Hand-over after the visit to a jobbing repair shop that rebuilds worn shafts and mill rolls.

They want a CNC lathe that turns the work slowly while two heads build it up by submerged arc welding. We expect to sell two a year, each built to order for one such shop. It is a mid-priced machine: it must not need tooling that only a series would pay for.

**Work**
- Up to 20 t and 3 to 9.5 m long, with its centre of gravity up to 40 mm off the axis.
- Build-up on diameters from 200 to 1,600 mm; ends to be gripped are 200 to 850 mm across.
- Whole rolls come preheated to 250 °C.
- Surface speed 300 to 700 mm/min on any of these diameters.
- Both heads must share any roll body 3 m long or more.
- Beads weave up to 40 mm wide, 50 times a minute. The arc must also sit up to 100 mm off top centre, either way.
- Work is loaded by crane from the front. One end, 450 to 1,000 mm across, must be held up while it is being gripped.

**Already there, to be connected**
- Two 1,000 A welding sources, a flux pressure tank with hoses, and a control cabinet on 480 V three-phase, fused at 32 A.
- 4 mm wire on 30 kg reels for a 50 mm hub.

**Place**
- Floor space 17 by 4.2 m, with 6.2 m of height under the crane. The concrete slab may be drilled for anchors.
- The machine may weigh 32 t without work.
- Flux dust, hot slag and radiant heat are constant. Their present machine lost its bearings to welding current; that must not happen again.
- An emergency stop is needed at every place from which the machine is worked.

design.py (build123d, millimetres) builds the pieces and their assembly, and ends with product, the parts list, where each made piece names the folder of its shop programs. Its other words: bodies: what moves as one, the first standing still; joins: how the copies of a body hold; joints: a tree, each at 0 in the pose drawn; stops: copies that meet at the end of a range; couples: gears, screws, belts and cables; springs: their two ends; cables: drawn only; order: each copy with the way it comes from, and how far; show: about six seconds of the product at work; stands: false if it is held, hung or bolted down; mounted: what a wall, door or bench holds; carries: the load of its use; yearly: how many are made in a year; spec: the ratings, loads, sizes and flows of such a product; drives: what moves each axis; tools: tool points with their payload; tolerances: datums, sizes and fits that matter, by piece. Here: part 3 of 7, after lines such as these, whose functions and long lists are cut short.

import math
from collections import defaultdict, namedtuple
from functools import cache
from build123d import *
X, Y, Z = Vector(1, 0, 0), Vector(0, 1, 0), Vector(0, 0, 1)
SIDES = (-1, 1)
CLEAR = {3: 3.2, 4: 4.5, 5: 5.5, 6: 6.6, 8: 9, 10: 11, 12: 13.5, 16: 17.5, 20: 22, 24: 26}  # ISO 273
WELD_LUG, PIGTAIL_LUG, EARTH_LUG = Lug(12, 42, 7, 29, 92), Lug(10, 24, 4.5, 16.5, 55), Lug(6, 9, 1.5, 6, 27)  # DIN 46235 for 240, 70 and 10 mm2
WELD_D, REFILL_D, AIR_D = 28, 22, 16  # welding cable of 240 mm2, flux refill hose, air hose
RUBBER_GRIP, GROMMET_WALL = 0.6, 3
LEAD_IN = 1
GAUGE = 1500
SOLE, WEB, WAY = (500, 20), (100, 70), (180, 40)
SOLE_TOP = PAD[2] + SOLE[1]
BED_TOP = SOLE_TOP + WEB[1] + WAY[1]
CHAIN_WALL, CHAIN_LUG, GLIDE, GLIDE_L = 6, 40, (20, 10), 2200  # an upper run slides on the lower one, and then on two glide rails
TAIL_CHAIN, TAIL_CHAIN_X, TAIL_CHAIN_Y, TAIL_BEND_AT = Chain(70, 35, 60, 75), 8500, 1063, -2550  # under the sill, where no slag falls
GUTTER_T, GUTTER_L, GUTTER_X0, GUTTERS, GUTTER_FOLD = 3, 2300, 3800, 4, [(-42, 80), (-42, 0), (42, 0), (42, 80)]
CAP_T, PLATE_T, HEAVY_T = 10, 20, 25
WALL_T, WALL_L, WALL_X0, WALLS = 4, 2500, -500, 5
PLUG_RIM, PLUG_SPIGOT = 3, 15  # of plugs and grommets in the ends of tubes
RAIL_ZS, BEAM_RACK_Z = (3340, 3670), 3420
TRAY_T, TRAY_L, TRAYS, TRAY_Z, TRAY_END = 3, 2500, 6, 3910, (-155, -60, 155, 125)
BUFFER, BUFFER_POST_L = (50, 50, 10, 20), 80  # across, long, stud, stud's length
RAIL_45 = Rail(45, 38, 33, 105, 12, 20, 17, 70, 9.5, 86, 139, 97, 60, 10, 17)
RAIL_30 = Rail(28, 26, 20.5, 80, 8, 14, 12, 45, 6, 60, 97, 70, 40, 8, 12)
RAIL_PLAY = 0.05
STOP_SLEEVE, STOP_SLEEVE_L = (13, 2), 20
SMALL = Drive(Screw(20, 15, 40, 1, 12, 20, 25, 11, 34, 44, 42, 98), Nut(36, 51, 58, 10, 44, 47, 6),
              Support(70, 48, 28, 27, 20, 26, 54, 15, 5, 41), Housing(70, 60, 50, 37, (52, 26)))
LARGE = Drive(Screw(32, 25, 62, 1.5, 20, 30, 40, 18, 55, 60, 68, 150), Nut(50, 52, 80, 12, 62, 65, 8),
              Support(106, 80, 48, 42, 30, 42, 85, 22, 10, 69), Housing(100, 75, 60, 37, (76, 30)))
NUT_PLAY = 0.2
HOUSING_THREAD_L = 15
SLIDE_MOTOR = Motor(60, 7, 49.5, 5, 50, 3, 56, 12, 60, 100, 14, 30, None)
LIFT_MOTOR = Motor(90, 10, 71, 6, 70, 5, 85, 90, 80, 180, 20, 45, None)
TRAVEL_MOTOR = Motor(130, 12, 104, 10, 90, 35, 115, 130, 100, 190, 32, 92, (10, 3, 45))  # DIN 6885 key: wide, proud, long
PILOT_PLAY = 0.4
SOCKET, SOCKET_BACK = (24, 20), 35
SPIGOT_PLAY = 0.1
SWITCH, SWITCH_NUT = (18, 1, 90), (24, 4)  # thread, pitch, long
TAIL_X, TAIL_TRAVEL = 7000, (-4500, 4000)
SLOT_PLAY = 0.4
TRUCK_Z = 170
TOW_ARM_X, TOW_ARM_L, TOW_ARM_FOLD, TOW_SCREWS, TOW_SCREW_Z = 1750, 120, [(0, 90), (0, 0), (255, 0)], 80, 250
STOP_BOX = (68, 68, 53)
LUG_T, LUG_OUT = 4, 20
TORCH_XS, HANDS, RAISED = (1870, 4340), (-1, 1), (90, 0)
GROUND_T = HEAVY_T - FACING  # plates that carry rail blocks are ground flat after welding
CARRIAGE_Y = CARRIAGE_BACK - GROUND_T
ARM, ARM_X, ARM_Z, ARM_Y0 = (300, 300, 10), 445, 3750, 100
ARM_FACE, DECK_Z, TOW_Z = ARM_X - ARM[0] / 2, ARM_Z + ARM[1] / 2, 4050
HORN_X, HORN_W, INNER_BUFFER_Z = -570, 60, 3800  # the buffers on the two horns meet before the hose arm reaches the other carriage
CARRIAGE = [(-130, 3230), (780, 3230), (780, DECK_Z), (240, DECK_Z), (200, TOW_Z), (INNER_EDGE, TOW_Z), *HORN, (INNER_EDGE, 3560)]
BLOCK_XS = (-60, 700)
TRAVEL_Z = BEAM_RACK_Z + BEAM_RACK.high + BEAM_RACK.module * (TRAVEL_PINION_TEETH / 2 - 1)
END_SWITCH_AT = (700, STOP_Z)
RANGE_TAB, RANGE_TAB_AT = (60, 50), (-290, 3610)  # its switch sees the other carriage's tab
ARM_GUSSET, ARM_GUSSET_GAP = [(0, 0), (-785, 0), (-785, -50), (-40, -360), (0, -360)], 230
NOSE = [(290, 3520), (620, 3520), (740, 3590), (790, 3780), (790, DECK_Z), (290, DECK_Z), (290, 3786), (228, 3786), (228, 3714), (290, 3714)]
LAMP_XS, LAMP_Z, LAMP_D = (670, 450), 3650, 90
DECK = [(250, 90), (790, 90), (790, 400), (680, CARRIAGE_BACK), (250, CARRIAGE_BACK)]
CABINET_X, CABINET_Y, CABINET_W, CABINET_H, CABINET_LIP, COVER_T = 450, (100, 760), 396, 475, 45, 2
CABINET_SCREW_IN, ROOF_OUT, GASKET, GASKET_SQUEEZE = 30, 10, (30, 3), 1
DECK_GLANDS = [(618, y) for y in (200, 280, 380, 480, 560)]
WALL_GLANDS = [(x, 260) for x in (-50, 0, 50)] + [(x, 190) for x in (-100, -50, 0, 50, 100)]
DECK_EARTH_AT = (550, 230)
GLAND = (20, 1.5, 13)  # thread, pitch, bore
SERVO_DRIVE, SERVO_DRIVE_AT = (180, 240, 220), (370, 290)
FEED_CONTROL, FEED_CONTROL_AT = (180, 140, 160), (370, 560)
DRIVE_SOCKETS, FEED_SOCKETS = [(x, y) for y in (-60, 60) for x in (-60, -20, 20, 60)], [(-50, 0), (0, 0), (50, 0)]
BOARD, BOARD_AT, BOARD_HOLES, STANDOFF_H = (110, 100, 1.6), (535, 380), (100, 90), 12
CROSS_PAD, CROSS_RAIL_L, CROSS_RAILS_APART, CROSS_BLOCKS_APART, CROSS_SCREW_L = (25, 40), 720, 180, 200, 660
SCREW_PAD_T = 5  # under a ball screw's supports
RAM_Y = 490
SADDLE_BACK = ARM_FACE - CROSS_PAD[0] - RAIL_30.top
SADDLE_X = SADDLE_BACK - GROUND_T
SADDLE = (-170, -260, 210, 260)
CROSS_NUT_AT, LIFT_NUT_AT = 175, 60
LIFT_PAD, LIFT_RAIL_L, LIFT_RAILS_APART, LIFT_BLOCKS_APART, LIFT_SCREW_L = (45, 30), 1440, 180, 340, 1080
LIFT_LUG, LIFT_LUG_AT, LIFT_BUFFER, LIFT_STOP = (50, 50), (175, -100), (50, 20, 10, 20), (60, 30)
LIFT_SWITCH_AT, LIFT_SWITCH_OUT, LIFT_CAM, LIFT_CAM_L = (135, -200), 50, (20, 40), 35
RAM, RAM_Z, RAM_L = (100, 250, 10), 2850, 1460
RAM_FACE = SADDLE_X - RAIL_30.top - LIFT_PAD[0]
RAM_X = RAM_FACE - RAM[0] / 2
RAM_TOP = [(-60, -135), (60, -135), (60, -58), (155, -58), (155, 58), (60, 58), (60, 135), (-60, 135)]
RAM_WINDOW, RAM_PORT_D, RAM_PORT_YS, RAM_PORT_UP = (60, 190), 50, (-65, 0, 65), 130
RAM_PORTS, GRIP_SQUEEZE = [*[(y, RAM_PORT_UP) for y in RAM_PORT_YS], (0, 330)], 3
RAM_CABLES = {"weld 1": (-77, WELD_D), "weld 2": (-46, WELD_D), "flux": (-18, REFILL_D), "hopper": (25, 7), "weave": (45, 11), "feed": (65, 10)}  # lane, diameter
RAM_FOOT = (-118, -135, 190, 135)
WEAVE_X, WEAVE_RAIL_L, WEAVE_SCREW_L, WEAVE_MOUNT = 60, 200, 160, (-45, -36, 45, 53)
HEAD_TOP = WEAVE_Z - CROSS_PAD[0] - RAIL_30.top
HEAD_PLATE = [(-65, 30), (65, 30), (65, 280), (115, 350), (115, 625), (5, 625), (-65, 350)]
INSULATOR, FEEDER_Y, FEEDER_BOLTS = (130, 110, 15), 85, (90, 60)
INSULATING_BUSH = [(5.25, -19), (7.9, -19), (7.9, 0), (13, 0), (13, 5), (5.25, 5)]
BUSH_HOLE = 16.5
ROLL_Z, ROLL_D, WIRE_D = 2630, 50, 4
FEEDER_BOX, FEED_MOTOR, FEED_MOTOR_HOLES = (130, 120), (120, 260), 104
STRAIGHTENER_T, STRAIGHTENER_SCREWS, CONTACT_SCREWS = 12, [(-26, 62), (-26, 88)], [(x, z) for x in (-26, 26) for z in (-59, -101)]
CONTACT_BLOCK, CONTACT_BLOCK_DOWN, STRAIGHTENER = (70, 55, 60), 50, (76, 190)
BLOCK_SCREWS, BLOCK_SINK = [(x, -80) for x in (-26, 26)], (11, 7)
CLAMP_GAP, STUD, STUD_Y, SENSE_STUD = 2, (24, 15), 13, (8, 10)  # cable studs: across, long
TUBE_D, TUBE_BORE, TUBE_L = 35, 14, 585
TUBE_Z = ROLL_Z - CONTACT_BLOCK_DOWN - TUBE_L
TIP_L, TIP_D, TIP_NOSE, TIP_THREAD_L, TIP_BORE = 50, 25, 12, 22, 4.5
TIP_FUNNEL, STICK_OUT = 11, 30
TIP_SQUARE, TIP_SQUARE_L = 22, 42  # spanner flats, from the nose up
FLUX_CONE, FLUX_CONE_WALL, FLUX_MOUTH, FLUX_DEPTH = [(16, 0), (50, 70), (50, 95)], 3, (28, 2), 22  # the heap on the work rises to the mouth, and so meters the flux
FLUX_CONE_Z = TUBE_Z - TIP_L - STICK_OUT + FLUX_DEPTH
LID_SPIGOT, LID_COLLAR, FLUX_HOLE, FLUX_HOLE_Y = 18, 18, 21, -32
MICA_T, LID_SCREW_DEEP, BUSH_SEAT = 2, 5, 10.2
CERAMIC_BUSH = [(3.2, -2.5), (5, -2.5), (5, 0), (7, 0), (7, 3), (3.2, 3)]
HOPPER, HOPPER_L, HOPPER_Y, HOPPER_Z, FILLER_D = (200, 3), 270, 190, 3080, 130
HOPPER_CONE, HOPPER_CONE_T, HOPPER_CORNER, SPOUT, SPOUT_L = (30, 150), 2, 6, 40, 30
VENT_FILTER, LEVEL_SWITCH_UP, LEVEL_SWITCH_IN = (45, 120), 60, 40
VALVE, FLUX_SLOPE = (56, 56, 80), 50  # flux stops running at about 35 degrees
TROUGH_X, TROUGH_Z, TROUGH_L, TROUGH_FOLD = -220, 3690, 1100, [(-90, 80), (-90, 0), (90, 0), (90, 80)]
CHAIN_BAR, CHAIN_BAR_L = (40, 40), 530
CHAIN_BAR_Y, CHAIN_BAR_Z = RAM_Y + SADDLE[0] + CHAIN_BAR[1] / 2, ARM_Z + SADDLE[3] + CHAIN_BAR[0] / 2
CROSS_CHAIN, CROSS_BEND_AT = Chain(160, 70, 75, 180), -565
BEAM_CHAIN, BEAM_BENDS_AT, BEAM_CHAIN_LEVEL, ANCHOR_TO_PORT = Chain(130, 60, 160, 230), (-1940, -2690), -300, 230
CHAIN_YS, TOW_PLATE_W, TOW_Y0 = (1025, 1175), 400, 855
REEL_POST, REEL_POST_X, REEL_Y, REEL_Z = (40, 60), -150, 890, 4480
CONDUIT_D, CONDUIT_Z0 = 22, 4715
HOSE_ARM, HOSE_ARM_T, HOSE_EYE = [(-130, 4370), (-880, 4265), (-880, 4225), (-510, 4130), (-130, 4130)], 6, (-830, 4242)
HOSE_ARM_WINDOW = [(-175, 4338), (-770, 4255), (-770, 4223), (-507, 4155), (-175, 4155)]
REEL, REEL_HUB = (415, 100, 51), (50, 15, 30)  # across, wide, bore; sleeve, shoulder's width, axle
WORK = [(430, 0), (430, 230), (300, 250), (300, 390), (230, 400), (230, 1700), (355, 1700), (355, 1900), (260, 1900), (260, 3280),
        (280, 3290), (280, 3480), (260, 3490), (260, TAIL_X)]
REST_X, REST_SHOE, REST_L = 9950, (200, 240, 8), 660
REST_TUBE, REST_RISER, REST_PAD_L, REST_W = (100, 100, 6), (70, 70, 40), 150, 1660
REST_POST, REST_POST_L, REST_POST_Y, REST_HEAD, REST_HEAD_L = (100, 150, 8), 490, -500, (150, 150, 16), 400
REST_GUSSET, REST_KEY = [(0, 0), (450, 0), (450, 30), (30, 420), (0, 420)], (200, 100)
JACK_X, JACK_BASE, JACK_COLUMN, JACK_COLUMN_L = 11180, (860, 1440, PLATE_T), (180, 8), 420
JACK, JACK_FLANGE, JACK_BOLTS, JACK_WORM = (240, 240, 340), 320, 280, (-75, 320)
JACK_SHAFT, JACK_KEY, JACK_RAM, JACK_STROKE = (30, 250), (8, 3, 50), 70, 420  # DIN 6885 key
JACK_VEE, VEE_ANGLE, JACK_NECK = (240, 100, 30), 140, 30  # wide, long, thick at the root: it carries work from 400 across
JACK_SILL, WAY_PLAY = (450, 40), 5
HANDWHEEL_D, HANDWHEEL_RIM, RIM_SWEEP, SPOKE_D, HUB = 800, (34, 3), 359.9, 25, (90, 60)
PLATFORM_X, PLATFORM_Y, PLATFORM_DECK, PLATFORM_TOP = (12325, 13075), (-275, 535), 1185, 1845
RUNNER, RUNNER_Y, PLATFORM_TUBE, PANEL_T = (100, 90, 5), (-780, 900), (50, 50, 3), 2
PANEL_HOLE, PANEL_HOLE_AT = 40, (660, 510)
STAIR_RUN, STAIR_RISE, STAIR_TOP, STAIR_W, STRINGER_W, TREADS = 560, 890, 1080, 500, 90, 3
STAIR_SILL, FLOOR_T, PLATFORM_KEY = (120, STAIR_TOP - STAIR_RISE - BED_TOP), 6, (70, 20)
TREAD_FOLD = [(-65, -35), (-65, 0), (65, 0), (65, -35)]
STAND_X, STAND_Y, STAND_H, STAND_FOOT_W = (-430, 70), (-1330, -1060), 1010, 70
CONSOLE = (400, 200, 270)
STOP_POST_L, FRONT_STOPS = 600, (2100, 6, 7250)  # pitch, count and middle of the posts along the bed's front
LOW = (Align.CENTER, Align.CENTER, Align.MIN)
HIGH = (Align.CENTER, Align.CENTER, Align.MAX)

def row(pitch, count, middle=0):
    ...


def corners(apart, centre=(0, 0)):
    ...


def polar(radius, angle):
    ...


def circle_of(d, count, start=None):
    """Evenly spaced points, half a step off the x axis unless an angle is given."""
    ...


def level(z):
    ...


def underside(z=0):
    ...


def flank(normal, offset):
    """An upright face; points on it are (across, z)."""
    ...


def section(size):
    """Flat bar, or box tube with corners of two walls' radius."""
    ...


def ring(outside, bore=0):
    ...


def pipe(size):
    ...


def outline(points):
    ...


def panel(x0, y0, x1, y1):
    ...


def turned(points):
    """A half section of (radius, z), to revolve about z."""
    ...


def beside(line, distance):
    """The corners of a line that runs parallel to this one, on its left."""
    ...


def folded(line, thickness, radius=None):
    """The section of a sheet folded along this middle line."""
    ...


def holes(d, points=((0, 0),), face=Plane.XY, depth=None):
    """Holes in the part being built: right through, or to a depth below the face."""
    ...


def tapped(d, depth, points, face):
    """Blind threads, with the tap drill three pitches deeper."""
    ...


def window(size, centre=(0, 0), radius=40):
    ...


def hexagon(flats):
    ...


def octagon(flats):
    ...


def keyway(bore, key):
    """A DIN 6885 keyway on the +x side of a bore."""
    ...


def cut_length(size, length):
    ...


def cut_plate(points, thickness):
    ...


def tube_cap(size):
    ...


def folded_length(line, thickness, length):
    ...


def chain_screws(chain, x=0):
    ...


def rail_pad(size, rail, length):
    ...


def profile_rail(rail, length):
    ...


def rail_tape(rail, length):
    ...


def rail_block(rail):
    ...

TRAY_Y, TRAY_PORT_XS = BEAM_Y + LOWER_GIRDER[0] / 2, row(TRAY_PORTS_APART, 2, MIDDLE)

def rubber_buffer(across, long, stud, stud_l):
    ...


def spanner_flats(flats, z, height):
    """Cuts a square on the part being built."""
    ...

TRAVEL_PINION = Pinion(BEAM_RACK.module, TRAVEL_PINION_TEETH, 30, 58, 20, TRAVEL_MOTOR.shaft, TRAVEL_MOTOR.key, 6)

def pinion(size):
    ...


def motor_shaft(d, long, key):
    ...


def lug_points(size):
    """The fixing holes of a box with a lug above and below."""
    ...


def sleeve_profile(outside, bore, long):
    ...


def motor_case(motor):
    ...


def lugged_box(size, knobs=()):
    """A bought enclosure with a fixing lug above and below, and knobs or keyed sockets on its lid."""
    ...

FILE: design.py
def make_stop_button():
    with BuildPart() as button:
        revolve(turned([(0, 0), (15, 0), (15, 20), (20, 20), (20, 33), (14, 39), (0, 39)]), Axis.Z)
    return button.part


# ---- Carriages: plates keep the carriage's x, and have z = 0 on the arm's middle

def arm_level(points):
    return [(x, z - ARM_Z) for x, z in points]


BEAM_BLOCKS = [(x, z) for x in BLOCK_XS for z in RAIL_ZS]
CROSS_SCREW_X = ARM_FACE - SCREW_PAD_T - SMALL.support.centre
NOSE_Y = ARM_Y0 - CAP_T
CROSS_SCREW_Y = NOSE_Y + SMALL.screw.motor_at


def make_carriage_plate():
    with BuildPart() as plate:
        extrude(outline(arm_level(CARRIAGE)), GROUND_T)
        holes(CLEAR[RAIL_45.thread], arm_level([p for block in BEAM_BLOCKS for p in corners(RAIL_45.holes, block)]))
        holes(TRAVEL_MOTOR.pilot + PILOT_PLAY, arm_level([(ARM_X, TRAVEL_Z)]))
        holes(TRAVEL_MOTOR.screw, arm_level(corners(TRAVEL_MOTOR.holes, (ARM_X, TRAVEL_Z))))
        holes(SWITCH[0], arm_level([END_SWITCH_AT]))
        tapped(BUFFER[2], BUFFER[3] + 3, [(ARM_Z - INNER_BUFFER_Z, GROUND_T / 2)], flank(-X, -HORN_X))
    return plate.part


def support_screws(drive, length):
    """Across and along a ball screw, from the start of its thread."""
    size = drive.support
    return [*corners((size.holes, size.rows), (0, -size.fixed_l / 2)), *[(x, length + size.float_l / 2) for x in row(size.holes, 2)]]


def make_carriage_arm():
    with BuildPart() as arm:
        extrude(section(ARM), CARRIAGE_Y - ARM_Y0)
        holes(SMALL.support.screw, [(x, CROSS_SCREW_Y - ARM_Y0 + s) for x, s in support_screws(SMALL, CROSS_SCREW_L)], flank(X, ARM[0] / 2), ARM[2])
        holes(HEAVY_T, [(0, DECK_GLANDS[0][1] - ARM_Y0)], flank(-X, ARM[0] / 2), ARM[2])  # the lamp's lead
    return arm.part


def make_arm_gusset():
    return cut_plate(ARM_GUSSET, CAP_T)


def make_range_tab():
    with BuildPart() as tab:
        Box(*RANGE_TAB, CAP_T, align=LOW)
        holes(SWITCH[0])
    return tab.part


def make_hose_arm():
    with BuildPart() as arm:
        extrude(outline(arm_level(HOSE_ARM)), HOSE_ARM_T)
        extrude(outline(arm_level(HOSE_ARM_WINDOW)), HOSE_ARM_T, mode=Mode.SUBTRACT)
        holes(2 * AIR_D, arm_level([HOSE_EYE]))
    return arm.part


def make_arm_nose():
    with BuildPart() as nose:
        extrude(outline(arm_level(NOSE)), CAP_T)
        holes(SLIDE_MOTOR.pilot + PILOT_PLAY, [(CROSS_SCREW_X, 0)])
        holes(SLIDE_MOTOR.screw, corners(SLIDE_MOTOR.holes, (CROSS_SCREW_X, 0)))
        holes(GLAND[0], arm_level([(x, LAMP_Z) for x in LAMP_XS]))
    return nose.part


def make_arc_lamp():
    with BuildPart() as lamp:
        Cylinder(LAMP_D / 2, 0.7 * LAMP_D, align=LOW)
        fillet(lamp.edges().sort_by(Axis.Z)[-1], 0.4 * LAMP_D)
        Cylinder(GLAND[0] / 2, CAP_T, align=HIGH)
    return lamp.part


CABINET_UNITS = [(SERVO_DRIVE, SERVO_DRIVE_AT), (FEED_CONTROL, FEED_CONTROL_AT)]


def make_cabinet_deck():
    with BuildPart() as deck:
        extrude(outline(DECK), CAP_T)
        holes(GLAND[0], DECK_GLANDS)
        holes(6, [(x, y + dy) for size, (x, y) in CABINET_UNITS for _, dy in lug_points(size)])
        holes(3, corners(BOARD_HOLES, BOARD_AT))
        holes(EARTH_LUG.screw, [DECK_EARTH_AT])
    return deck.part


CABINET_FOLD = [(-(CABINET_W - WALL_T) / 2, CABINET_LIP), (-(CABINET_W - WALL_T) / 2, WALL_T / 2), ((CABINET_W - WALL_T) / 2, WALL_T / 2), ((CABINET_W - WALL_T) / 2, CABINET_LIP)]
CABINET_L = CABINET_Y[1] - CABINET_Y[0]
CABINET_RAIL, CABINET_RAIL_L = (WALL_T, CABINET_LIP), CABINET_L - 2 * CABINET_LIP
COVER_SCREW_ZS = row(CABINET_H / 2 - CABINET_SCREW_IN, 3)
COVER_SCREWS = [(y, z) for y in row(CABINET_L / 2 - CABINET_SCREW_IN, 3) for z in COVER_SCREW_ZS if y or z]


def cabinet_wall(glands):
    with BuildPart() as wall:
        extrude(folded(CABINET_FOLD, WALL_T), CABINET_H)
        holes(4, [(CABINET_SCREW_IN, CABINET_H / 2 + z) for z in COVER_SCREW_ZS], Plane.YZ)
        if glands:
            holes(GLAND[0], glands, Plane.XZ)
    return wall.part


def make_cabinet_front():
    return cabinet_wall([])


def make_cabinet_back():
    return cabinet_wall(WALL_GLANDS)


def make_cabinet_rail():
    with BuildPart() as rail:
        extrude(section(CABINET_RAIL), CABINET_RAIL_L)
        holes(4, [(CABINET_SCREW_IN - CABINET_LIP / 2, CABINET_RAIL_L / 2)], Plane.YZ)
    return rail.part


def make_cabinet_roof():
    with BuildPart() as roof:
        extrude(window((CABINET_W + 2 * ROOF_OUT, CABINET_L + 2 * ROOF_OUT), radius=ROOF_OUT), WALL_T)
    return roof.part


def make_cabinet_cover():  # bare under its eight screws, which earth it
    with BuildPart() as cover:
        extrude(window((CABINET_L - 2 * ROOF_OUT, CABINET_H - ROOF_OUT), radius=ROOF_OUT), COVER_T)
        holes(CLEAR[4], COVER_SCREWS)
    return cover.part


def make_cabinet_gasket():
    opening = (CABINET_RAIL_L, CABINET_H - 2 * CABINET_LIP)
    with BuildPart() as gasket:
        with BuildSketch():
            Rectangle(*[side + 2 * GASKET[0] for side in opening])
            Rectangle(*opening, mode=Mode.SUBTRACT)
        extrude(amount=GASKET[1])
        holes(CLEAR[4], COVER_SCREWS)
    return gasket.part


def make_cable_gland():
    with BuildPart() as gland:
        extrude(hexagon(GLAND[0] + 4), 6)
        Cylinder(GLAND[0] / 2 + 1, 24, align=LOW)
        Cylinder(GLAND[0] / 2, 9, align=HIGH)
        holes(GLAND[2])
    return gland.part


def make_servo_drive():
    return lugged_box(SERVO_DRIVE, DRIVE_SOCKETS)


def make_feed_controller():
    return lugged_box(FEED_CONTROL, FEED_SOCKETS)


def make_head_board():
    with BuildPart() as board:
        Box(*BOARD, align=LOW)
        holes(CLEAR[3], corners(BOARD_HOLES))
    return board.part


def make_standoff():
    with BuildPart() as standoff:
        extrude(hexagon(5.5), STANDOFF_H)
        Cylinder(1.5, 6, align=HIGH)
        holes(3, face=level(STANDOFF_H), depth=7)
    return standoff.part


def make_travel_gear_motor():
    return motor_case(TRAVEL_MOTOR)


def make_travel_motor_output():
    return motor_shaft(*TRAVEL_MOTOR[-3:])


def make_travel_pinion():
    return pinion(TRAVEL_PINION)


def make_chain_trough():
    with BuildPart() as trough:
        extrude(folded(TROUGH_FOLD, WALL_T), TROUGH_L)
        holes(CLEAR[8], [(x, z) for z, x in chain_screws(CROSS_CHAIN, TROUGH_L / 2)], Plane.XZ)
    return trough.part


def tow_plate(lane):
    with BuildPart() as plate:
        extrude(panel(-TOW_PLATE_W / 2, TOW_Y0 - lane, TOW_PLATE_W / 2, BEAM_CHAIN.wide / 2 + CHAIN_WALL), CAP_T)
        holes(8, chain_screws(BEAM_CHAIN))
    return plate.part


def make_short_tow_plate():
    return tow_plate(CHAIN_YS[0])


def make_long_tow_plate():
    return tow_plate(CHAIN_YS[1])

def chain_line(chain, bend_at, drop, anchor_at, level_to=None):
    """The corners of a cable chain's middle line, from its moving end round the bend to its fixed end."""
    start, centre = Vector(-CHAIN_LUG / 2, chain.high / 2), Vector(bend_at, chain.high / 2 - drop + chain.radius)
    knee = Vector(level_to, chain.high / 2) if level_to else start
    away = knee - centre
    leave = math.degrees(math.atan2(away.Y, away.X) + math.acos(chain.radius / away.length))
    turns = [centre + Vector(*polar(chain.radius, leave + (270 - leave) * k / 8)) for k in range(9)]
    return [(p.X, p.Y) for p in (start, *([knee] if level_to else []), *turns, start + Vector(anchor_at, -drop))]


BEAM_CHAIN_LINES = [chain_line(BEAM_CHAIN, bend_at, TOW_Z + CAP_T - TRAY_Z - TRAY_T, port - ANCHOR_TO_PORT - torch, BEAM_CHAIN_LEVEL)
                    for bend_at, port, torch in zip(BEAM_BENDS_AT, TRAY_PORT_XS, TORCH_XS)]
CROSS_CHAIN_LINE = chain_line(CROSS_CHAIN, CROSS_BEND_AT, 2 * CROSS_CHAIN.radius, CARRIAGE_Y - TROUGH_L / 2 - CHAIN_BAR_Y)
TAIL_CHAIN_LINE = chain_line(TAIL_CHAIN, TAIL_BEND_AT, TRUCK_Z + PLATE_T - SOLE_TOP - GUTTER_T, TAIL_CHAIN_X - TAIL_X - TOW_ARM_X)


def chain_anchor(line):
    """The seat of a chain's fixed end, from that of its moving end."""
    return Pos(line[-1][0] - line[0][0], 0, line[-1][1] - line[0][1])


def cable_chain(chain, line, keep):
    ends, bars = [Vector(p) for p in line], []
    for a, b in zip(ends, ends[1:]):
        count = max(1, round((b - a).length / chain.link))
        bars += [Location(a + (b - a) * ((k + 0.5) / count), math.degrees(math.atan2(b.Y - a.Y, b.X - a.X))) for k in range(count)]
    with BuildPart() as links:
        band = Plane.XZ * outline([*beside(line, chain.high / 2), *beside(line, -chain.high / 2)[::-1]])
        extrude(band, chain.wide / 2, both=True)
        extrude(band, chain.wide / 2 - CHAIN_WALL, both=True, mode=Mode.SUBTRACT)
        with BuildSketch(Plane.XZ):  # cross bars
            with Locations(*bars):
                with GridLocations(1, chain.high - CHAIN_WALL - 2, 1, 2):
                    Rectangle(chain.radius / 4, CHAIN_WALL)
        extrude(amount=chain.wide / 2 - 1, both=True)
        for seat in (Location(), chain_anchor(line)):  # end brackets, to which the cables are tied
            with Locations(seat * Pos(CHAIN_LUG / 2, 0, 0)):
                Box(CHAIN_LUG + CHAIN_WALL, chain.wide, CHAIN_WALL, align=(Align.MAX, Align.CENTER, Align.MIN))
            holes(CLEAR[8], chain_screws(chain), Plane(seat), CHAIN_WALL)
        split(bisect_by=level(line[-1][1] + chain.high / 2 + SLOT_PLAY * (2 if keep == Keep.TOP else 1)), keep=keep)
    return links.part


def make_beam_cable_chain():
    return cable_chain(BEAM_CHAIN, BEAM_CHAIN_LINES[0], Keep.TOP)


def make_beam_chain_lower_run():
    return cable_chain(BEAM_CHAIN, BEAM_CHAIN_LINES[0], Keep.BOTTOM)


def make_rear_beam_cable_chain():
    return cable_chain(BEAM_CHAIN, BEAM_CHAIN_LINES[1], Keep.TOP)


def make_rear_beam_chain_lower_run():
    return cable_chain(BEAM_CHAIN, BEAM_CHAIN_LINES[1], Keep.BOTTOM)


def make_cross_cable_chain():
    return cable_chain(CROSS_CHAIN, CROSS_CHAIN_LINE, Keep.TOP)


def make_cross_chain_lower_run():
    return cable_chain(CROSS_CHAIN, CROSS_CHAIN_LINE, Keep.BOTTOM)


def make_tail_cable_chain():
    return cable_chain(TAIL_CHAIN, TAIL_CHAIN_LINE, Keep.TOP)


def make_tail_chain_lower_run():
    return cable_chain(TAIL_CHAIN, TAIL_CHAIN_LINE, Keep.BOTTOM)


REEL_POST_L = REEL_Z - TOW_Z - CAP_T + REEL_POST[1] / 2


def make_reel_post():
    with BuildPart() as post:
        extrude(section(REEL_POST), REEL_POST_L)
        holes(20, [(0, REEL_POST_L - REEL_POST[1] / 2)], Plane.YZ)
    return post.part


REEL_OUT = REEL_POST[0] / 2 + REEL_HUB[1] + REEL[1] / 2


def make_conduit_bracket():  # holds the wire conduit's end over the reel
    half, foot = REEL_POST[0] / 2, REEL_Z - REEL_POST[1] - CONDUIT_Z0
    with BuildPart() as bracket:
        extrude(panel(-half, foot, half, 0), CAP_T)
        extrude(window((REEL_OUT + half + HEAVY_T, 2 * HEAVY_T), ((REEL_OUT - half + HEAVY_T) / 2, 0), CAP_T), CAP_T)
        holes(CONDUIT_D, [(REEL_OUT, 0)])
    return bracket.part


REEL_END = 2 * REEL_HUB[1] + REEL[1]


def make_reel_axle():
    with BuildPart() as axle:
        revolve(turned([(0, -30), (10, -30), (10, 0), (REEL_HUB[0] / 2, 0), (REEL_HUB[0] / 2, 5), (REEL_HUB[2] / 2, 5), (REEL_HUB[2] / 2, REEL_END),
                        (20, REEL_END), (20, REEL_END + 4), (0, REEL_END + 4)]), Axis.Z)
    return axle.part


def make_reel_hub():
    bore = REEL_HUB[2] / 2 + RAIL_PLAY
    with BuildPart() as hub:
        revolve(turned([(bore, 5), (REEL_HUB[0], 5), (REEL_HUB[0], REEL_HUB[1]), (REEL_HUB[0] / 2, REEL_HUB[1]), (REEL_HUB[0] / 2, REEL_END), (bore, REEL_END)]), Axis.Z)
    return hub.part


def make_reel_nut():
    with BuildPart() as nut:
        extrude(octagon(1.7 * REEL_HUB[0]), REEL_HUB[1])
        holes(REEL_HUB[0])
    return nut.part


def make_wire_reel():
    with BuildPart() as reel:
        extrude(ring(REEL[0], REEL[2]), REEL[1])
        extrude(level(CHAIN_WALL) * ring(REEL[0], 0.9 * REEL[0]), REEL[1] - 2 * CHAIN_WALL, mode=Mode.SUBTRACT)
        holes(REEL[0] / 6, circle_of(REEL[0] / 2.2, 6))
    return reel.part


# ---- Slides: the pads of a slide's rails and ball screw are ground in one holding after welding and straightening, and then tapped

def make_cross_pad():
    return rail_pad(CROSS_PAD, RAIL_30, CROSS_RAIL_L)


def make_lift_pad():
    return rail_pad(LIFT_PAD, RAIL_30, LIFT_RAIL_L)


def make_weave_pad():
    return rail_pad(CROSS_PAD, RAIL_30, WEAVE_RAIL_L)


def screw_pad(drive, length):
    size = drive.support
    with BuildPart() as pad:
        extrude(level(-size.fixed_l) * section((SCREW_PAD_T, size.wide)), size.fixed_l + length + size.float_l)
        holes(size.screw, support_screws(drive, length), Plane.YZ)
    return pad.part


def make_cross_screw_pad():
    return screw_pad(SMALL, CROSS_SCREW_L)


def make_lift_screw_pad():
    return screw_pad(LARGE, LIFT_SCREW_L)


def make_weave_screw_pad():
    return screw_pad(SMALL, WEAVE_SCREW_L)


def make_cross_rail():
    return profile_rail(RAIL_30, CROSS_RAIL_L)


def make_lift_rail():
    return profile_rail(RAIL_30, LIFT_RAIL_L)


def make_weave_rail():
    return profile_rail(RAIL_30, WEAVE_RAIL_L)


def make_cross_rail_tape():  # it ends short of the stop sleeve
    return rail_tape(RAIL_30, CROSS_RAIL_L - RAIL_30.pitch)


def make_lift_rail_tape():
    return rail_tape(RAIL_30, LIFT_RAIL_L)


def make_stop_sleeve():  # under a rail's last screw: it keeps the saddle on the arm
    with BuildPart() as sleeve:
        extrude(pipe(STOP_SLEEVE), STOP_SLEEVE_L)
    return sleeve.part


def make_slide_block():
    return rail_block(RAIL_30)


def ball_screw(drive, length):
    size = drive.screw
    with BuildPart() as screw:
        Cylinder(size.d / 2, length, align=LOW)
        Cylinder(size.journal / 2, length + drive.support.float_l, align=LOW)
        Cylinder(size.journal / 2, size.journal_l, align=HIGH)
        Cylinder(size.end / 2, size.journal_l + size.end_l, align=HIGH)
        ends = screw.edges().filter_by(GeomType.CIRCLE).sort_by(Axis.Z)
        chamfer([ends[0], ends[-1]], LEAD_IN / 2)
    return screw.part


def make_cross_ball_screw():
    return ball_screw(SMALL, CROSS_SCREW_L)


def make_lift_ball_screw():
    return ball_screw(LARGE, LIFT_SCREW_L)


def make_weave_ball_screw():
    return ball_screw(SMALL, WEAVE_SCREW_L)


def ball_nut(drive):
    size = drive.nut
    with BuildPart() as nut:
        Cylinder(size.flange / 2, size.flange_t, align=HIGH)
        Box(size.flats, size.flange, size.flange_t, align=HIGH, mode=Mode.INTERSECT)
        Cylinder(size.d / 2, size.long - size.flange_t, align=LOW)
        holes(drive.screw.d)
        holes(CLEAR[size.screw], circle_of(size.circle, 4))
    return nut.part


def make_small_ball_nut():
    return ball_nut(SMALL)


def make_large_ball_nut():
    return ball_nut(LARGE)


def nut_housing(drive):
    size = drive.housing
    with BuildPart() as housing:
        extrude(panel(size.reach - size.high, -size.wide / 2, size.reach, size.wide / 2), size.long)
        holes(drive.nut.d + NUT_PLAY)
        chamfer(housing.edges().filter_by(GeomType.CIRCLE).sort_by(Axis.Z)[0], LEAD_IN / 2)
        tapped(drive.nut.screw, HOUSING_THREAD_L, circle_of(drive.nut.circle, 4), underside())
        tapped(8, 12, corners(size.holes, (0, size.long / 2)), flank(X, size.reach))
    return housing.part


def make_small_nut_housing():
    return nut_housing(SMALL)


def make_large_nut_housing():
    return nut_housing(LARGE)


def support_rings(drive, long, play=0):
    """The turning rings of a support: spacers at both ends, with the bearings between them."""
    bore, spacer, rings = drive.screw.journal / 2, drive.screw.d / 2 + play, drive.support.rings / 2 + play
    return turned([(0 if play else bore, 0), (spacer, 0), (spacer, long / 4), (rings, long / 4), (rings, 3 * long / 4), (spacer, 3 * long / 4), (spacer, long), (0 if play else bore, long)])


def screw_support(drive, long, rows):
    size = drive.support
    with BuildPart() as support:
        extrude(level(LEAD_IN) * panel(-size.centre, -size.wide / 2, size.high - size.centre, size.wide / 2), long - 2 * LEAD_IN)
        revolve(support_rings(drive, long, RAIL_PLAY), Axis.Z, mode=Mode.SUBTRACT)
        top, points = flank(X, size.high - size.centre), [(y, z) for y in row(size.holes, 2) for z in row(size.rows, rows, long / 2)]
        holes(CLEAR[size.screw], points, top)
        holes(1.5 * size.screw + 2, points, top, size.high - size.grip)
    return support.part


def support_bearing(drive, long):
    with BuildPart() as rings:
        revolve(support_rings(drive, long), Axis.Z)
    return rings.part


def make_small_fixed_support():
    return screw_support(SMALL, SMALL.support.fixed_l, 2)


def make_small_fixed_rings():
    return support_bearing(SMALL, SMALL.support.fixed_l)


def make_small_floating_support():
    return screw_support(SMALL, SMALL.support.float_l, 1)


def make_small_floating_rings():
    return support_bearing(SMALL, SMALL.support.float_l)


def make_large_fixed_support():
    return screw_support(LARGE, LARGE.support.fixed_l, 2)


def make_large_fixed_rings():
    return support_bearing(LARGE, LARGE.support.fixed_l)


def make_large_floating_support():
    return screw_support(LARGE, LARGE.support.float_l, 1)


def make_large_floating_rings():
    return support_bearing(LARGE, LARGE.support.float_l)


def lock_nut(size):
    with BuildPart() as nut:
        extrude(hexagon(size.lock_d), size.lock_l)
        holes(size.journal)
    return nut.part


def make_small_lock_nut():
    return lock_nut(SMALL.screw)


def make_large_lock_nut():
    return lock_nut(LARGE.screw)


def coupling(size, motor):
    with BuildPart() as sleeve:
        Cylinder(size.coupling_d / 2, size.coupling_l, align=LOW)
        extrude(level(size.coupling_l / 3) * ring(size.coupling_d, 0.85 * size.coupling_d), size.coupling_l / 3, mode=Mode.SUBTRACT)
        holes(size.end)
        holes(motor.shaft, depth=size.coupling_l / 2)
        with Locations((size.coupling_d / 2, 0, 0), (size.coupling_d / 2, 0, size.coupling_l)):  # the clamping slits
            Box(size.coupling_d, 1.5, size.coupling_l * 0.6, mode=Mode.SUBTRACT)
    return sleeve.part


def make_small_coupling():
    return coupling(SMALL.screw, SLIDE_MOTOR)


def make_large_coupling():
    return coupling(LARGE.screw, LIFT_MOTOR)


def make_slide_motor():
    return motor_case(SLIDE_MOTOR)


def make_slide_motor_output():
    return motor_shaft(*SLIDE_MOTOR[-3:])


def make_lift_gear_motor():
    return motor_case(LIFT_MOTOR)


def make_lift_motor_output():
    return motor_shaft(*LIFT_MOTOR[-3:])


CROSS_BLOCKS, LIFT_BLOCKS = corners((CROSS_BLOCKS_APART, CROSS_RAILS_APART)), corners((LIFT_RAILS_APART, LIFT_BLOCKS_APART))
CROSS_NUT_SCREWS, LIFT_NUT_SCREWS = corners(SMALL.housing.holes[::-1], (CROSS_NUT_AT, 0)), corners(LARGE.housing.holes, (0, LIFT_NUT_AT))


def block_screws(blocks):
    return [p for block in blocks for p in corners(RAIL_30.holes, block)]


def make_saddle():
    with BuildPart() as saddle:
        extrude(panel(*SADDLE), GROUND_T)
        holes(CLEAR[8], block_screws(CROSS_BLOCKS + LIFT_BLOCKS) + CROSS_NUT_SCREWS + LIFT_NUT_SCREWS)
        holes(SWITCH[0], [LIFT_SWITCH_AT])
    return saddle.part


def make_lift_lug():  # reaches out beside the ram, with a buffer above and below
    with BuildPart() as lug:
        extrude(section(LIFT_LUG), SADDLE_X - RAM_X + LIFT_BUFFER[0] / 2)
        holes(LIFT_BUFFER[2], [(0, SADDLE_X - RAM_X)], Plane.XZ)
    return lug.part


def make_lift_buffer():
    return rubber_buffer(*LIFT_BUFFER)


def make_lift_stop():
    return cut_length(LIFT_STOP, LIFT_LUG_AT[0] + (LIFT_BUFFER[0] - RAM[1]) / 2)


def make_lift_cam():
    return cut_length(LIFT_CAM, LIFT_CAM_L)


def make_chain_bar():
    with BuildPart() as bar:
        extrude(section(CHAIN_BAR), CHAIN_BAR_L)
        tapped(8, 16, [(0, SADDLE_BACK - TROUGH_X + z) for _, z in chain_screws(CROSS_CHAIN)], flank(X, CHAIN_BAR[0] / 2))
    return bar.part


LIFT_SCREW_X = RAM_FACE + SCREW_PAD_T + LARGE.support.centre
LIFT_SCREW_Z = RAM_Z + RAM_L + PLATE_T - LARGE.screw.motor_at


def make_ram():
    with BuildPart() as ram:
        extrude(section(RAM), RAM_L)
        holes(LARGE.support.screw, [(y, LIFT_SCREW_Z - RAM_Z - s) for y, s in support_screws(LARGE, LIFT_SCREW_L)], flank(X, RAM[0] / 2), RAM[2])
        holes(RAM_PORT_D, [(-y, z) for y, z in RAM_PORTS], flank(-X, RAM[0] / 2), RAM[2])
    return ram.part


def make_ram_top():
    motor_at = (LIFT_SCREW_X - RAM_X, 0)
    with BuildPart() as top:
        extrude(outline(RAM_TOP), PLATE_T)
        extrude(window(RAM_WINDOW, radius=20), PLATE_T, mode=Mode.SUBTRACT)
        holes(LIFT_MOTOR.pilot + PILOT_PLAY, [motor_at])
        holes(LIFT_MOTOR.screw, corners(LIFT_MOTOR.holes, motor_at))
    return top.part


def make_ram_grommet():
    with BuildPart() as grommet:
        Cylinder(RAM_PORT_D / 2 + GROMMET_WALL, PLUG_RIM, align=LOW)
        Cylinder((RAM_PORT_D + RUBBER_GRIP) / 2, RAM[2] + PLUG_RIM, align=HIGH)
        holes(RAM_PORT_D - 2 * GROMMET_WALL)
    return grommet.part


def make_ram_cable_grip():  # carries the cables that hang in the ram
    with BuildPart() as grip:
        extrude(window([side + 4 * GROMMET_WALL for side in RAM_WINDOW], radius=20), CAP_T)
        extrude(window([side + GRIP_SQUEEZE for side in RAM_WINDOW], radius=20 + GRIP_SQUEEZE / 2), -PLATE_T)
        for lane, d in RAM_CABLES.values():
            holes(d, [(0, lane)])
    return grip.part


WEAVE_SCREW_X = RAM_FOOT[0] - CAP_T + SMALL.screw.motor_at
WEAVE_BLOCKS = [(WEAVE_X, y) for y in row(LIFT_RAILS_APART, 2, RAM_Y)]
WEAVE_NUT_SCREWS = corners(SMALL.housing.holes[::-1], (WEAVE_X, RAM_Y))


def make_ram_foot():
    with BuildPart() as foot:
        extrude(panel(*RAM_FOOT), PLATE_T)
        holes(SMALL.support.screw, [(WEAVE_SCREW_X + s, y) for y, s in support_screws(SMALL, WEAVE_SCREW_L)])
    return foot.part


def make_weave_motor_mount():
    with BuildPart() as mount:
        extrude(panel(*WEAVE_MOUNT), CAP_T)
        holes(SLIDE_MOTOR.pilot + PILOT_PLAY)
        holes(SLIDE_MOTOR.screw, corners(SLIDE_MOTOR.holes))
    return mount.part


# ---- Welding heads

FEEDER_SCREWS = corners(FEEDER_BOLTS, (0, FEEDER_Y))
FEEDER_TOP = HEAD_TOP - PLATE_T - INSULATOR[2] - ROLL_Z
FEEDER_FACE = FEEDER_Y - FEEDER_BOX[1] / 2
ROLL_X = (ROLL_D + WIRE_D) / 2
FEEDER_FRONT, FEEDER_BACK = flank(-Y, -FEEDER_FACE), flank(Y, FEEDER_Y + FEEDER_BOX[1] / 2)
FEEDER_TAPS = [(10, FEEDER_SCREWS, level(FEEDER_TOP), 20), (6, corners(FEED_MOTOR_HOLES), FEEDER_BACK, 15), (6, STRAIGHTENER_SCREWS, FEEDER_FRONT, 18), (6, BLOCK_SCREWS, FEEDER_FRONT, 18)]


def make_head_plate():
    with BuildPart() as plate:
        extrude(outline(HEAD_PLATE), PLATE_T)
        holes(CLEAR[8], block_screws(WEAVE_BLOCKS) + WEAVE_NUT_SCREWS)
        holes(BUSH_HOLE, FEEDER_SCREWS)
    return plate.part


def make_head_insulator():
    with BuildPart() as plate:
        Box(*INSULATOR, align=LOW)
        holes(CLEAR[10], corners(FEEDER_BOLTS))
    return plate.part


def make_insulating_bush():
    with BuildPart() as bush:
        revolve(turned(INSULATING_BUSH), Axis.Z)
    return bush.part


def make_feeder_gearbox():  # the feeder's parts have their origin on the wire, between the rolls
    with BuildPart() as box:
        with Locations((0, FEEDER_Y, FEEDER_TOP)):
            Box(FEEDER_BOX[0], FEEDER_BOX[1], FEEDER_TOP + CONTACT_BLOCK_DOWN + CONTACT_BLOCK[2], align=HIGH)
        fillet(box.edges().filter_by(Axis.Y).group_by(Axis.Z)[0], 25)
        with Locations(Plane((-ROLL_X, FEEDER_FACE, 0), z_dir=-Y)):  # pressure roll
            Cylinder(ROLL_D / 2, FEEDER_FACE + 10, align=LOW)
        with Locations(Plane((-FEEDER_BOX[0] / 2, FEEDER_FACE + 20, 0), z_dir=-X)):  # its spring knob
            Cylinder(18, 45, align=LOW)
        for taps in FEEDER_TAPS:
            holes(*taps)
        holes(20 + 2 * RAIL_PLAY, [(ROLL_X, 0)], FEEDER_FRONT, 40)
    return box.part


def make_feeder_motor():
    with BuildPart() as motor:
        extrude(FEEDER_BACK * ring(FEED_MOTOR[0]), FEED_MOTOR[1])
        fillet(motor.edges().sort_by(Axis.Y)[-1], 15)
        extrude(FEEDER_BACK * window((FEED_MOTOR[0] + 4,) * 2, radius=8), CAP_T)
        extrude(FEEDER_BACK * ring(SOCKET[0]), FEED_MOTOR[1] + SOCKET[1])
        holes(CLEAR[6], corners(FEED_MOTOR_HOLES), FEEDER_BACK)
    return motor.part


def make_feed_roll():
    with BuildPart() as roll:
        revolve(turned([(0, -FEEDER_FACE - 40), (10, -FEEDER_FACE - 40), (10, -10), (ROLL_D / 2 + 1, -10), (ROLL_D / 2 + 1, -2), (ROLL_D / 2 - 1, 0),
                        (ROLL_D / 2 + 1, 2), (ROLL_D / 2 + 1, 10), (0, 10)]), Axis.Z)
        extrude(level(10) * hexagon(19), 8)
    return roll.part


def make_wire_straightener():
    wide, high = STRAIGHTENER
    with BuildPart() as unit:
        with Locations((0, FEEDER_FACE, ROLL_D)):
            Box(wide, STRAIGHTENER_T, high, align=(Align.CENTER, Align.MAX, Align.MIN))
        with Locations((0, FEEDER_FACE, ROLL_D + high)):  # conduit inlet
            Box(wide / 2, FEEDER_FACE + 18, 24, align=(Align.CENTER, Align.MAX, Align.MAX))
        with Locations(*[Plane((side * (18 + WIRE_D / 2), FEEDER_FACE, z), z_dir=-Y) for side, z in zip((1, -1, 1), row(45, 3, ROLL_D + 80))]):
            Cylinder(18, FEEDER_FACE + 8, align=LOW)
        holes(2 * WIRE_D, face=level(ROLL_D + high))
        holes(CLEAR[6], STRAIGHTENER_SCREWS, FEEDER_FRONT)
    return unit.part


CONTACT_Z = -CONTACT_BLOCK_DOWN - CONTACT_BLOCK[2] / 2
CONTACT_FRONT = FEEDER_FACE - CONTACT_BLOCK[1]
CLAMP_FACE, CLAMP_T = flank(-Y, -CLAMP_GAP / 2), FEEDER_FACE - CLAMP_GAP / 2


def contact_half(y0, y1):
    """Half of the tube's clamp, in the part being built."""
    extrude(level(CONTACT_Z) * panel(-CONTACT_BLOCK[0] / 2, y0, CONTACT_BLOCK[0] / 2, y1), CONTACT_BLOCK[2] / 2, both=True)


def make_contact_block():
    with BuildPart() as block:
        contact_half(CLAMP_GAP / 2, FEEDER_FACE)
        extrude(Plane((0, STUD_Y, CONTACT_Z), Z, X) * hexagon(STUD[0]), CONTACT_BLOCK[0] / 2 + STUD[1], both=True)
        holes(TUBE_D, face=level(CONTACT_Z))
        holes(8, CONTACT_SCREWS, CLAMP_FACE)
        holes(CLEAR[6], BLOCK_SCREWS, CLAMP_FACE)
        holes(BLOCK_SINK[0], BLOCK_SCREWS, CLAMP_FACE, BLOCK_SINK[1])
    return block.part


def make_contact_cap():  # four screws draw it onto the tube, and the tube into the block
    with BuildPart() as cap:
        contact_half(CONTACT_FRONT, -CLAMP_GAP / 2)
        extrude(Plane((0, CONTACT_FRONT, CONTACT_Z), X, -Y) * hexagon(SENSE_STUD[0]), SENSE_STUD[1])
        holes(TUBE_D, face=level(CONTACT_Z))
        holes(CLEAR[8], CONTACT_SCREWS, CLAMP_FACE)
    return cap.part


CONE_R, CONE_H = FLUX_CONE[-1]


def make_contact_tube():
    with BuildPart() as tube:
        extrude(ring(TUBE_D, TUBE_BORE), TUBE_L)
        holes(16, depth=TIP_THREAD_L + 4)
        holes(CLEAR[8], [(0, FLUX_CONE_Z + CONE_H + LID_COLLAR / 2 - TUBE_Z)], flank(X, TUBE_D / 2), LID_SCREW_DEEP)  # the lid's screw stands in it
    return tube.part


CONTACT_TIP = [(TIP_BORE / 2, -TIP_L), (TIP_NOSE / 2, -TIP_L), (TIP_D / 2, -TIP_L / 2), (TIP_D / 2, 0), (6.5, 0), (6.5, 4.15), (8, 4.15), (8, TIP_THREAD_L - 1.5),
               (6.5, TIP_THREAD_L), (TIP_FUNNEL / 2, TIP_THREAD_L), (TIP_BORE / 2, TIP_THREAD_L - (TIP_FUNNEL - TIP_BORE) / 2 / math.tan(math.radians(30)))]  # M16 with its relief, and a funnel for the wire


def make_contact_tip():
    with BuildPart() as tip:
        revolve(turned(CONTACT_TIP), Axis.Z)
        spanner_flats(TIP_SQUARE, -TIP_L, TIP_SQUARE_L)
    return tip.part


FLUX_CONE_SECTION = [*FLUX_CONE, *[(r - FLUX_CONE_WALL, z) for r, z in FLUX_CONE[:0:-1]], (FLUX_MOUTH[0] / 2, FLUX_MOUTH[1]), (FLUX_MOUTH[0] / 2, 0)]
MICA_R = CONE_R - FLUX_CONE_WALL - RAIL_PLAY
LID_R = MICA_R - MICA_T - RAIL_PLAY
CONE_LID = [(TUBE_D / 2 + SPIGOT_PLAY, -LID_SPIGOT), (LID_R - LEAD_IN, -LID_SPIGOT), (LID_R, LEAD_IN - LID_SPIGOT), (LID_R, LID_COLLAR), (TUBE_D / 2 + SPIGOT_PLAY, LID_COLLAR)]


def make_flux_cone():
    with BuildPart() as cone:
        revolve(turned(FLUX_CONE_SECTION), Axis.Z)
        holes(BUSH_SEAT, [(0, CONE_H - LID_SPIGOT / 2)], Plane.YZ)
    return cone.part


def make_cone_lid():
    with BuildPart() as lid:
        revolve(turned(CONE_LID), Axis.Z)
        holes(FLUX_HOLE, [(0, FLUX_HOLE_Y)])
        for side in SIDES:
            tapped(6, 15, [(0, -LID_SPIGOT / 2)], flank(X * side, LID_R))
        holes(8, [(0, LID_COLLAR / 2)], flank(X, LID_R), LID_R)
    return lid.part


def make_mica_sleeve():  # with two ceramic bushes it keeps the cone dead, and bears the tube's heat
    with BuildPart() as sleeve:
        extrude(level(-LID_SPIGOT) * pipe((2 * MICA_R, MICA_T)), LID_SPIGOT + MICA_T)
        holes(CLEAR[6], [(0, -LID_SPIGOT / 2)], Plane.YZ)
    return sleeve.part


def make_ceramic_bush():
    with BuildPart() as bush:
        revolve(turned(CERAMIC_BUSH), Axis.Z)
    return bush.part


def make_hopper_shell():
    with BuildPart() as shell:
        extrude(pipe(HOPPER), HOPPER_L)
        holes(SWITCH[0], [(0, LEVEL_SWITCH_UP)], flank(-X, HOPPER[0] / 2), 2 * HOPPER[1])
    return shell.part


HOPPER_MANDREL = [(FLUX_HOLE / 2, HOPPER_CONE_T), (HOPPER_CONE[0], HOPPER_CONE_T), (HOPPER[0] / 2 - HOPPER_CONE_T, HOPPER_CONE[1])]


def make_hopper_cone():
    with BuildPart() as cone:
        revolve(Plane.XZ * folded(beside(HOPPER_MANDREL, -HOPPER_CONE_T / 2), HOPPER_CONE_T, HOPPER_CORNER), Axis.Z)
    return cone.part


def make_hopper_top():
    with BuildPart() as top:
        extrude(ring(HOPPER[0], FILLER_D), HOPPER[1])
    return top.part


def make_hopper_cap():  # the refill hose ends in it, and the air that brings the flux leaves through its filter
    with BuildPart() as cap:
        Cylinder(FILLER_D / 2 + CAP_T, CAP_T, align=LOW)
        Cylinder((FILLER_D + GRIP_SQUEEZE) / 2, PLUG_SPIGOT, align=HIGH)
        with Locations((FILLER_D / 3, 0, 0)):
            Cylinder(VENT_FILTER[0] / 2, VENT_FILTER[1], align=LOW)
        holes(VENT_FILTER[0] - 2 * GROMMET_WALL, [(FILLER_D / 3, 0)], depth=VENT_FILTER[1] - GROMMET_WALL)
        holes(REFILL_D)
    return cap.part


def make_hopper_spout():
    with BuildPart() as spout:
        extrude(ring(SPOUT, 24), SPOUT_L)
    return spout.part


HOPPER_BRACKET = (8, 200)


def make_hopper_bracket():
    return cut_length(HOPPER_BRACKET, RAM_Y - RAM[1] / 2 - HOPPER_Y - HOPPER[0] / 2)


VALVE_OUTLET = Plane((0, 0, -VALVE[2] / 2), z_dir=X.rotate(Axis.Y, FLUX_SLOPE))


def make_flux_valve():
    with BuildPart() as valve:
        Box(*VALVE, align=HIGH)
        Cylinder(12, 20, align=LOW)
        extrude(VALVE_OUTLET * ring(FLUX_HOLE + 6), VALVE[2] - CAP_T)
        holes(16, depth=VALVE[2] / 2)
        extrude(VALVE_OUTLET * ring(15), VALVE[2], mode=Mode.SUBTRACT)
        extrude(VALVE_OUTLET.offset(VALVE[2] - 3 * CAP_T) * ring(FLUX_HOLE), VALVE[2], mode=Mode.SUBTRACT)  # push-in socket for the hose
    return valve.part


# ---- Work and supports

def make_work_shaft():
    with BuildPart() as shaft:
        revolve(turned([(0, 0), *WORK, (0, TAIL_X)]), Axis.Z)
    return shaft.part


def make_rest_shoe():
    return cut_length(REST_SHOE, REST_L)


def make_rest_shoe_cap():
    return tube_cap(REST_SHOE)


def make_rest_key():
    return cut_length((REST_KEY[0], PLATE_T), REST_KEY[1])


def make_rest_riser():
    return cut_length(REST_RISER[:2], REST_RISER[2])


def make_rest_pad():
    return cut_length(REST_RISER[1:], REST_PAD_L)


def make_rest_beam():
    return cut_length(REST_TUBE, REST_W - 2 * REST_TUBE[0])


def make_rest_end():
    return cut_length(REST_TUBE, REST_L)


def make_rest_post():
    return cut_length(REST_POST, REST_POST_L)


def make_rest_gusset():
    return cut_plate(REST_GUSSET, CAP_T)


def make_rest_head():
    with BuildPart() as head:
        extrude(section(REST_HEAD), REST_HEAD_L)
        holes(16, [(0, z) for z in row(0.7 * REST_HEAD_L, 2, REST_HEAD_L / 2)], flank(Y, REST_HEAD[1] / 2), REST_HEAD[2])
    return head.part


def make_jack_base():
    with BuildPart() as base:
        extrude(window(JACK_BASE[:2]), JACK_BASE[2])
    return base.part


BETWEEN_WAYS = GAUGE - WAY[0] - 2 * WAY_PLAY


def make_jack_sill():  # stiffens the base, and keys it between the ways
    return cut_length(JACK_SILL, BETWEEN_WAYS)


def make_jack_column():
    with BuildPart() as column:
        extrude(pipe(JACK_COLUMN), JACK_COLUMN_L)
    return column.part


def make_jack_flange():
    with BuildPart() as flange:
        extrude(window((JACK_FLANGE, JACK_FLANGE), radius=20), PLATE_T)
        holes(JACK_RAM + PLATE_T)
        holes(16, corners(JACK_BOLTS))
    return flange.part


def make_screw_jack():
    worm = Plane((JACK_WORM[0], 0, JACK_WORM[1]), X, -Y)
    with BuildPart() as case:
        extrude(window((JACK_FLANGE, JACK_FLANGE), radius=20), PLATE_T)
        extrude(window(JACK[:2], radius=60), JACK[2])
        extrude(worm * ring(3 * JACK_SHAFT[0]), JACK[1] / 2 + PLATE_T, both=True)
        holes(CLEAR[16], corners(JACK_BOLTS))
        holes(JACK_RAM + 2 * RAIL_PLAY)
        holes(JACK_SHAFT[0] + 2 * RAIL_PLAY, face=worm)
        extrude(worm * ring(-2 * JACK_WORM[0] - JACK_RAM + 1), JACK_SHAFT[0], both=True, mode=Mode.SUBTRACT)
    return case.part


def make_jack_worm():
    with BuildPart() as worm:
        Cylinder(JACK_SHAFT[0] / 2, JACK_SHAFT[1], align=LOW)
        Cylinder(JACK_SHAFT[0] / 2, JACK[1] / 2, align=HIGH)
        Cylinder(-JACK_WORM[0] - JACK_RAM / 2 - 1, 2 * JACK_SHAFT[0])
        with Locations((JACK_SHAFT[0] / 2, 0, JACK_SHAFT[1] - HUB[1] / 2)):
            Box(2 * JACK_KEY[1], JACK_KEY[0], JACK_KEY[2])
    return worm.part


def make_jack_ram():
    (wide, long, root), top = JACK_VEE, JACK[2] + JACK_NECK
    horn = top + root + wide / 2 / math.tan(math.radians(VEE_ANGLE / 2))
    with BuildPart() as ram:
        revolve(turned([(0, -JACK_STROKE - CAP_T), (JACK_RAM / 2 + 5, -JACK_STROKE - CAP_T), (JACK_RAM / 2 + 5, -JACK_STROKE), (JACK_RAM / 2, -JACK_STROKE),
                        (JACK_RAM / 2, top), (0, top)]), Axis.Z)
        extrude(Plane.YZ * outline([(-wide / 2, top), (wide / 2, top), (wide / 2, horn), (0, top + root), (-wide / 2, horn)]), long / 2, both=True)
    return ram.part


def make_handwheel_hub():
    with BuildPart() as hub:
        revolve(turned(sleeve_profile(HUB[0], JACK_SHAFT[0], HUB[1])), Axis.Z)
        extrude(keyway(JACK_SHAFT[0], JACK_KEY), HUB[1], mode=Mode.SUBTRACT)
        holes(10, [(0, HUB[1] / 2)], flank(-Y, HUB[0] / 2), HUB[0] / 2)
    return hub.part


SPOKE_L = (HANDWHEEL_D - HUB[0]) / 2 - HANDWHEEL_RIM[0] - 0.2


def make_handwheel_spoke():
    with BuildPart() as spoke:
        Cylinder(SPOKE_D / 2, SPOKE_L, align=LOW)
    return spoke.part


def make_handwheel_rim():
    with BuildPart() as rim:
        revolve(Plane.XZ * Pos((HANDWHEEL_D - HANDWHEEL_RIM[0]) / 2, 0) * pipe(HANDWHEEL_RIM), Axis.Z, RIM_SWEEP)
    return rim.part


PLATFORM_SPAN = tuple(b - a - PLATFORM_TUBE[0] for a, b in (PLATFORM_X, PLATFORM_Y))
RUNNER_TOP = BED_TOP + RUNNER[1]
GUARD_PANEL_H = PLATFORM_TOP - PLATFORM_DECK - PLATFORM_TUBE[0]


def make_platform_runner():
    return cut_length(RUNNER, RUNNER_Y[1] - RUNNER_Y[0])


def make_platform_tie():
    return cut_length(RUNNER, PLATFORM_X[1] - PLATFORM_X[0] - RUNNER[0])


def cut_sheet(wide, high, thickness):
    with BuildPart() as sheet:
        extrude(panel(0, 0, wide, high), thickness)
    return sheet.part

def make_platform_step():
    return cut_sheet(PLATFORM_X[1] - PLATFORM_X[0] + RUNNER[0], PLATFORM_Y[0] - PLATFORM_TUBE[0] - RUNNER_Y[0], FLOOR_T)


def make_platform_post():
    return cut_length(PLATFORM_TUBE, PLATFORM_TOP - RUNNER_TOP)


def make_platform_rail():
    return cut_length(PLATFORM_TUBE, PLATFORM_SPAN[0])


def make_platform_side_rail():
    return cut_length(PLATFORM_TUBE, PLATFORM_SPAN[1])


def make_platform_panel():
    with BuildPart() as sheet:
        extrude(panel(0, 0, PLATFORM_SPAN[0], GUARD_PANEL_H), PANEL_T)
        holes(PANEL_HOLE, [PANEL_HOLE_AT])
    return sheet.part


def make_platform_side_panel():
    return cut_sheet(PLATFORM_SPAN[1], GUARD_PANEL_H, PANEL_T)


def make_platform_deck():
    return cut_sheet(PLATFORM_SPAN[0] + 2 * PLATE_T, PLATFORM_SPAN[1], FLOOR_T)


def make_platform_key():
    return cut_length(PLATFORM_KEY, WAY[1])


def make_post_plug():
    wide, _, wall = PLATFORM_TUBE
    with BuildPart() as plug:
        extrude(window((wide, wide), radius=2 * wall), PLUG_RIM)
        extrude(window((wide - 2 * wall + RUBBER_GRIP,) * 2, radius=wall), -PLUG_SPIGOT)
    return plug.part


def make_stair_sill():
    return cut_length(STAIR_SILL, GAUGE)


def make_stair_stringer():
    rise = STRINGER_W * STAIR_RISE / STAIR_RUN
    return cut_plate([(0, 0), (0, rise / 2), (-STRINGER_W / 2, rise / 2), (-STAIR_RUN - STRINGER_W, -STAIR_RISE), (-STAIR_RUN, -STAIR_RISE)], CAP_T)


def make_stair_tread():
    return folded_length(TREAD_FOLD, WALL_T, STAIR_W)


def make_stand_foot():
    deep = STAND_Y[1] - STAND_Y[0]
    with BuildPart() as foot:
        extrude(window((STAND_FOOT_W, deep + STAND_FOOT_W), radius=6), CAP_T)
        holes(CLEAR[12], [(0, y) for y in row(deep / 2, 2)])  # for floor anchors M12
    return foot.part


def make_stand_leg():
    return cut_length(PLATFORM_TUBE, STAND_H - CAP_T)


STAND_SPAN = tuple(b - a - PLATFORM_TUBE[0] for a, b in (STAND_X, STAND_Y))


def make_stand_rail():
    return cut_length(PLATFORM_TUBE, STAND_SPAN[0])


def make_stand_side_rail():
    return cut_length(PLATFORM_TUBE, STAND_SPAN[1])


CONSOLE_STOP_X = 180


def make_stand_top():
    with BuildPart() as top:
        extrude(window([span + 2 * PLATFORM_TUBE[0] for span in STAND_SPAN], radius=6), 8)
        holes(6, lug_points(CONSOLE) + [(CONSOLE_STOP_X, y) for _, y in lug_points(STOP_BOX)])
    return top.part


def make_console():
    with BuildPart() as console:
        add(lugged_box(CONSOLE))
        front = flank(Y, CONSOLE[1] / 2)
        extrude(front * window((0.6 * CONSOLE[0], CONSOLE[2] / 2), (0, 0.35 * CONSOLE[2]), 4), -3, mode=Mode.SUBTRACT)  # touch screen
        with Locations(*[front.location * Pos(x, 0.8 * CONSOLE[2]) for x in row(CONSOLE[0] / 5, 4)]):
            Cylinder(SOCKET[0] / 2, SOCKET[1] / 2, align=LOW)
    return console.part


def make_stop_post():
    return cut_length(PLATFORM_TUBE, STOP_POST_L)


def make_stop_bracket():
    with BuildPart() as bracket:
        extrude(window((STOP_BOX[0] + LUG_OUT, STOP_BOX[1] + 3 * LUG_OUT), radius=6), CAP_T)
        holes(6, lug_points(STOP_BOX))
    return bracket.part
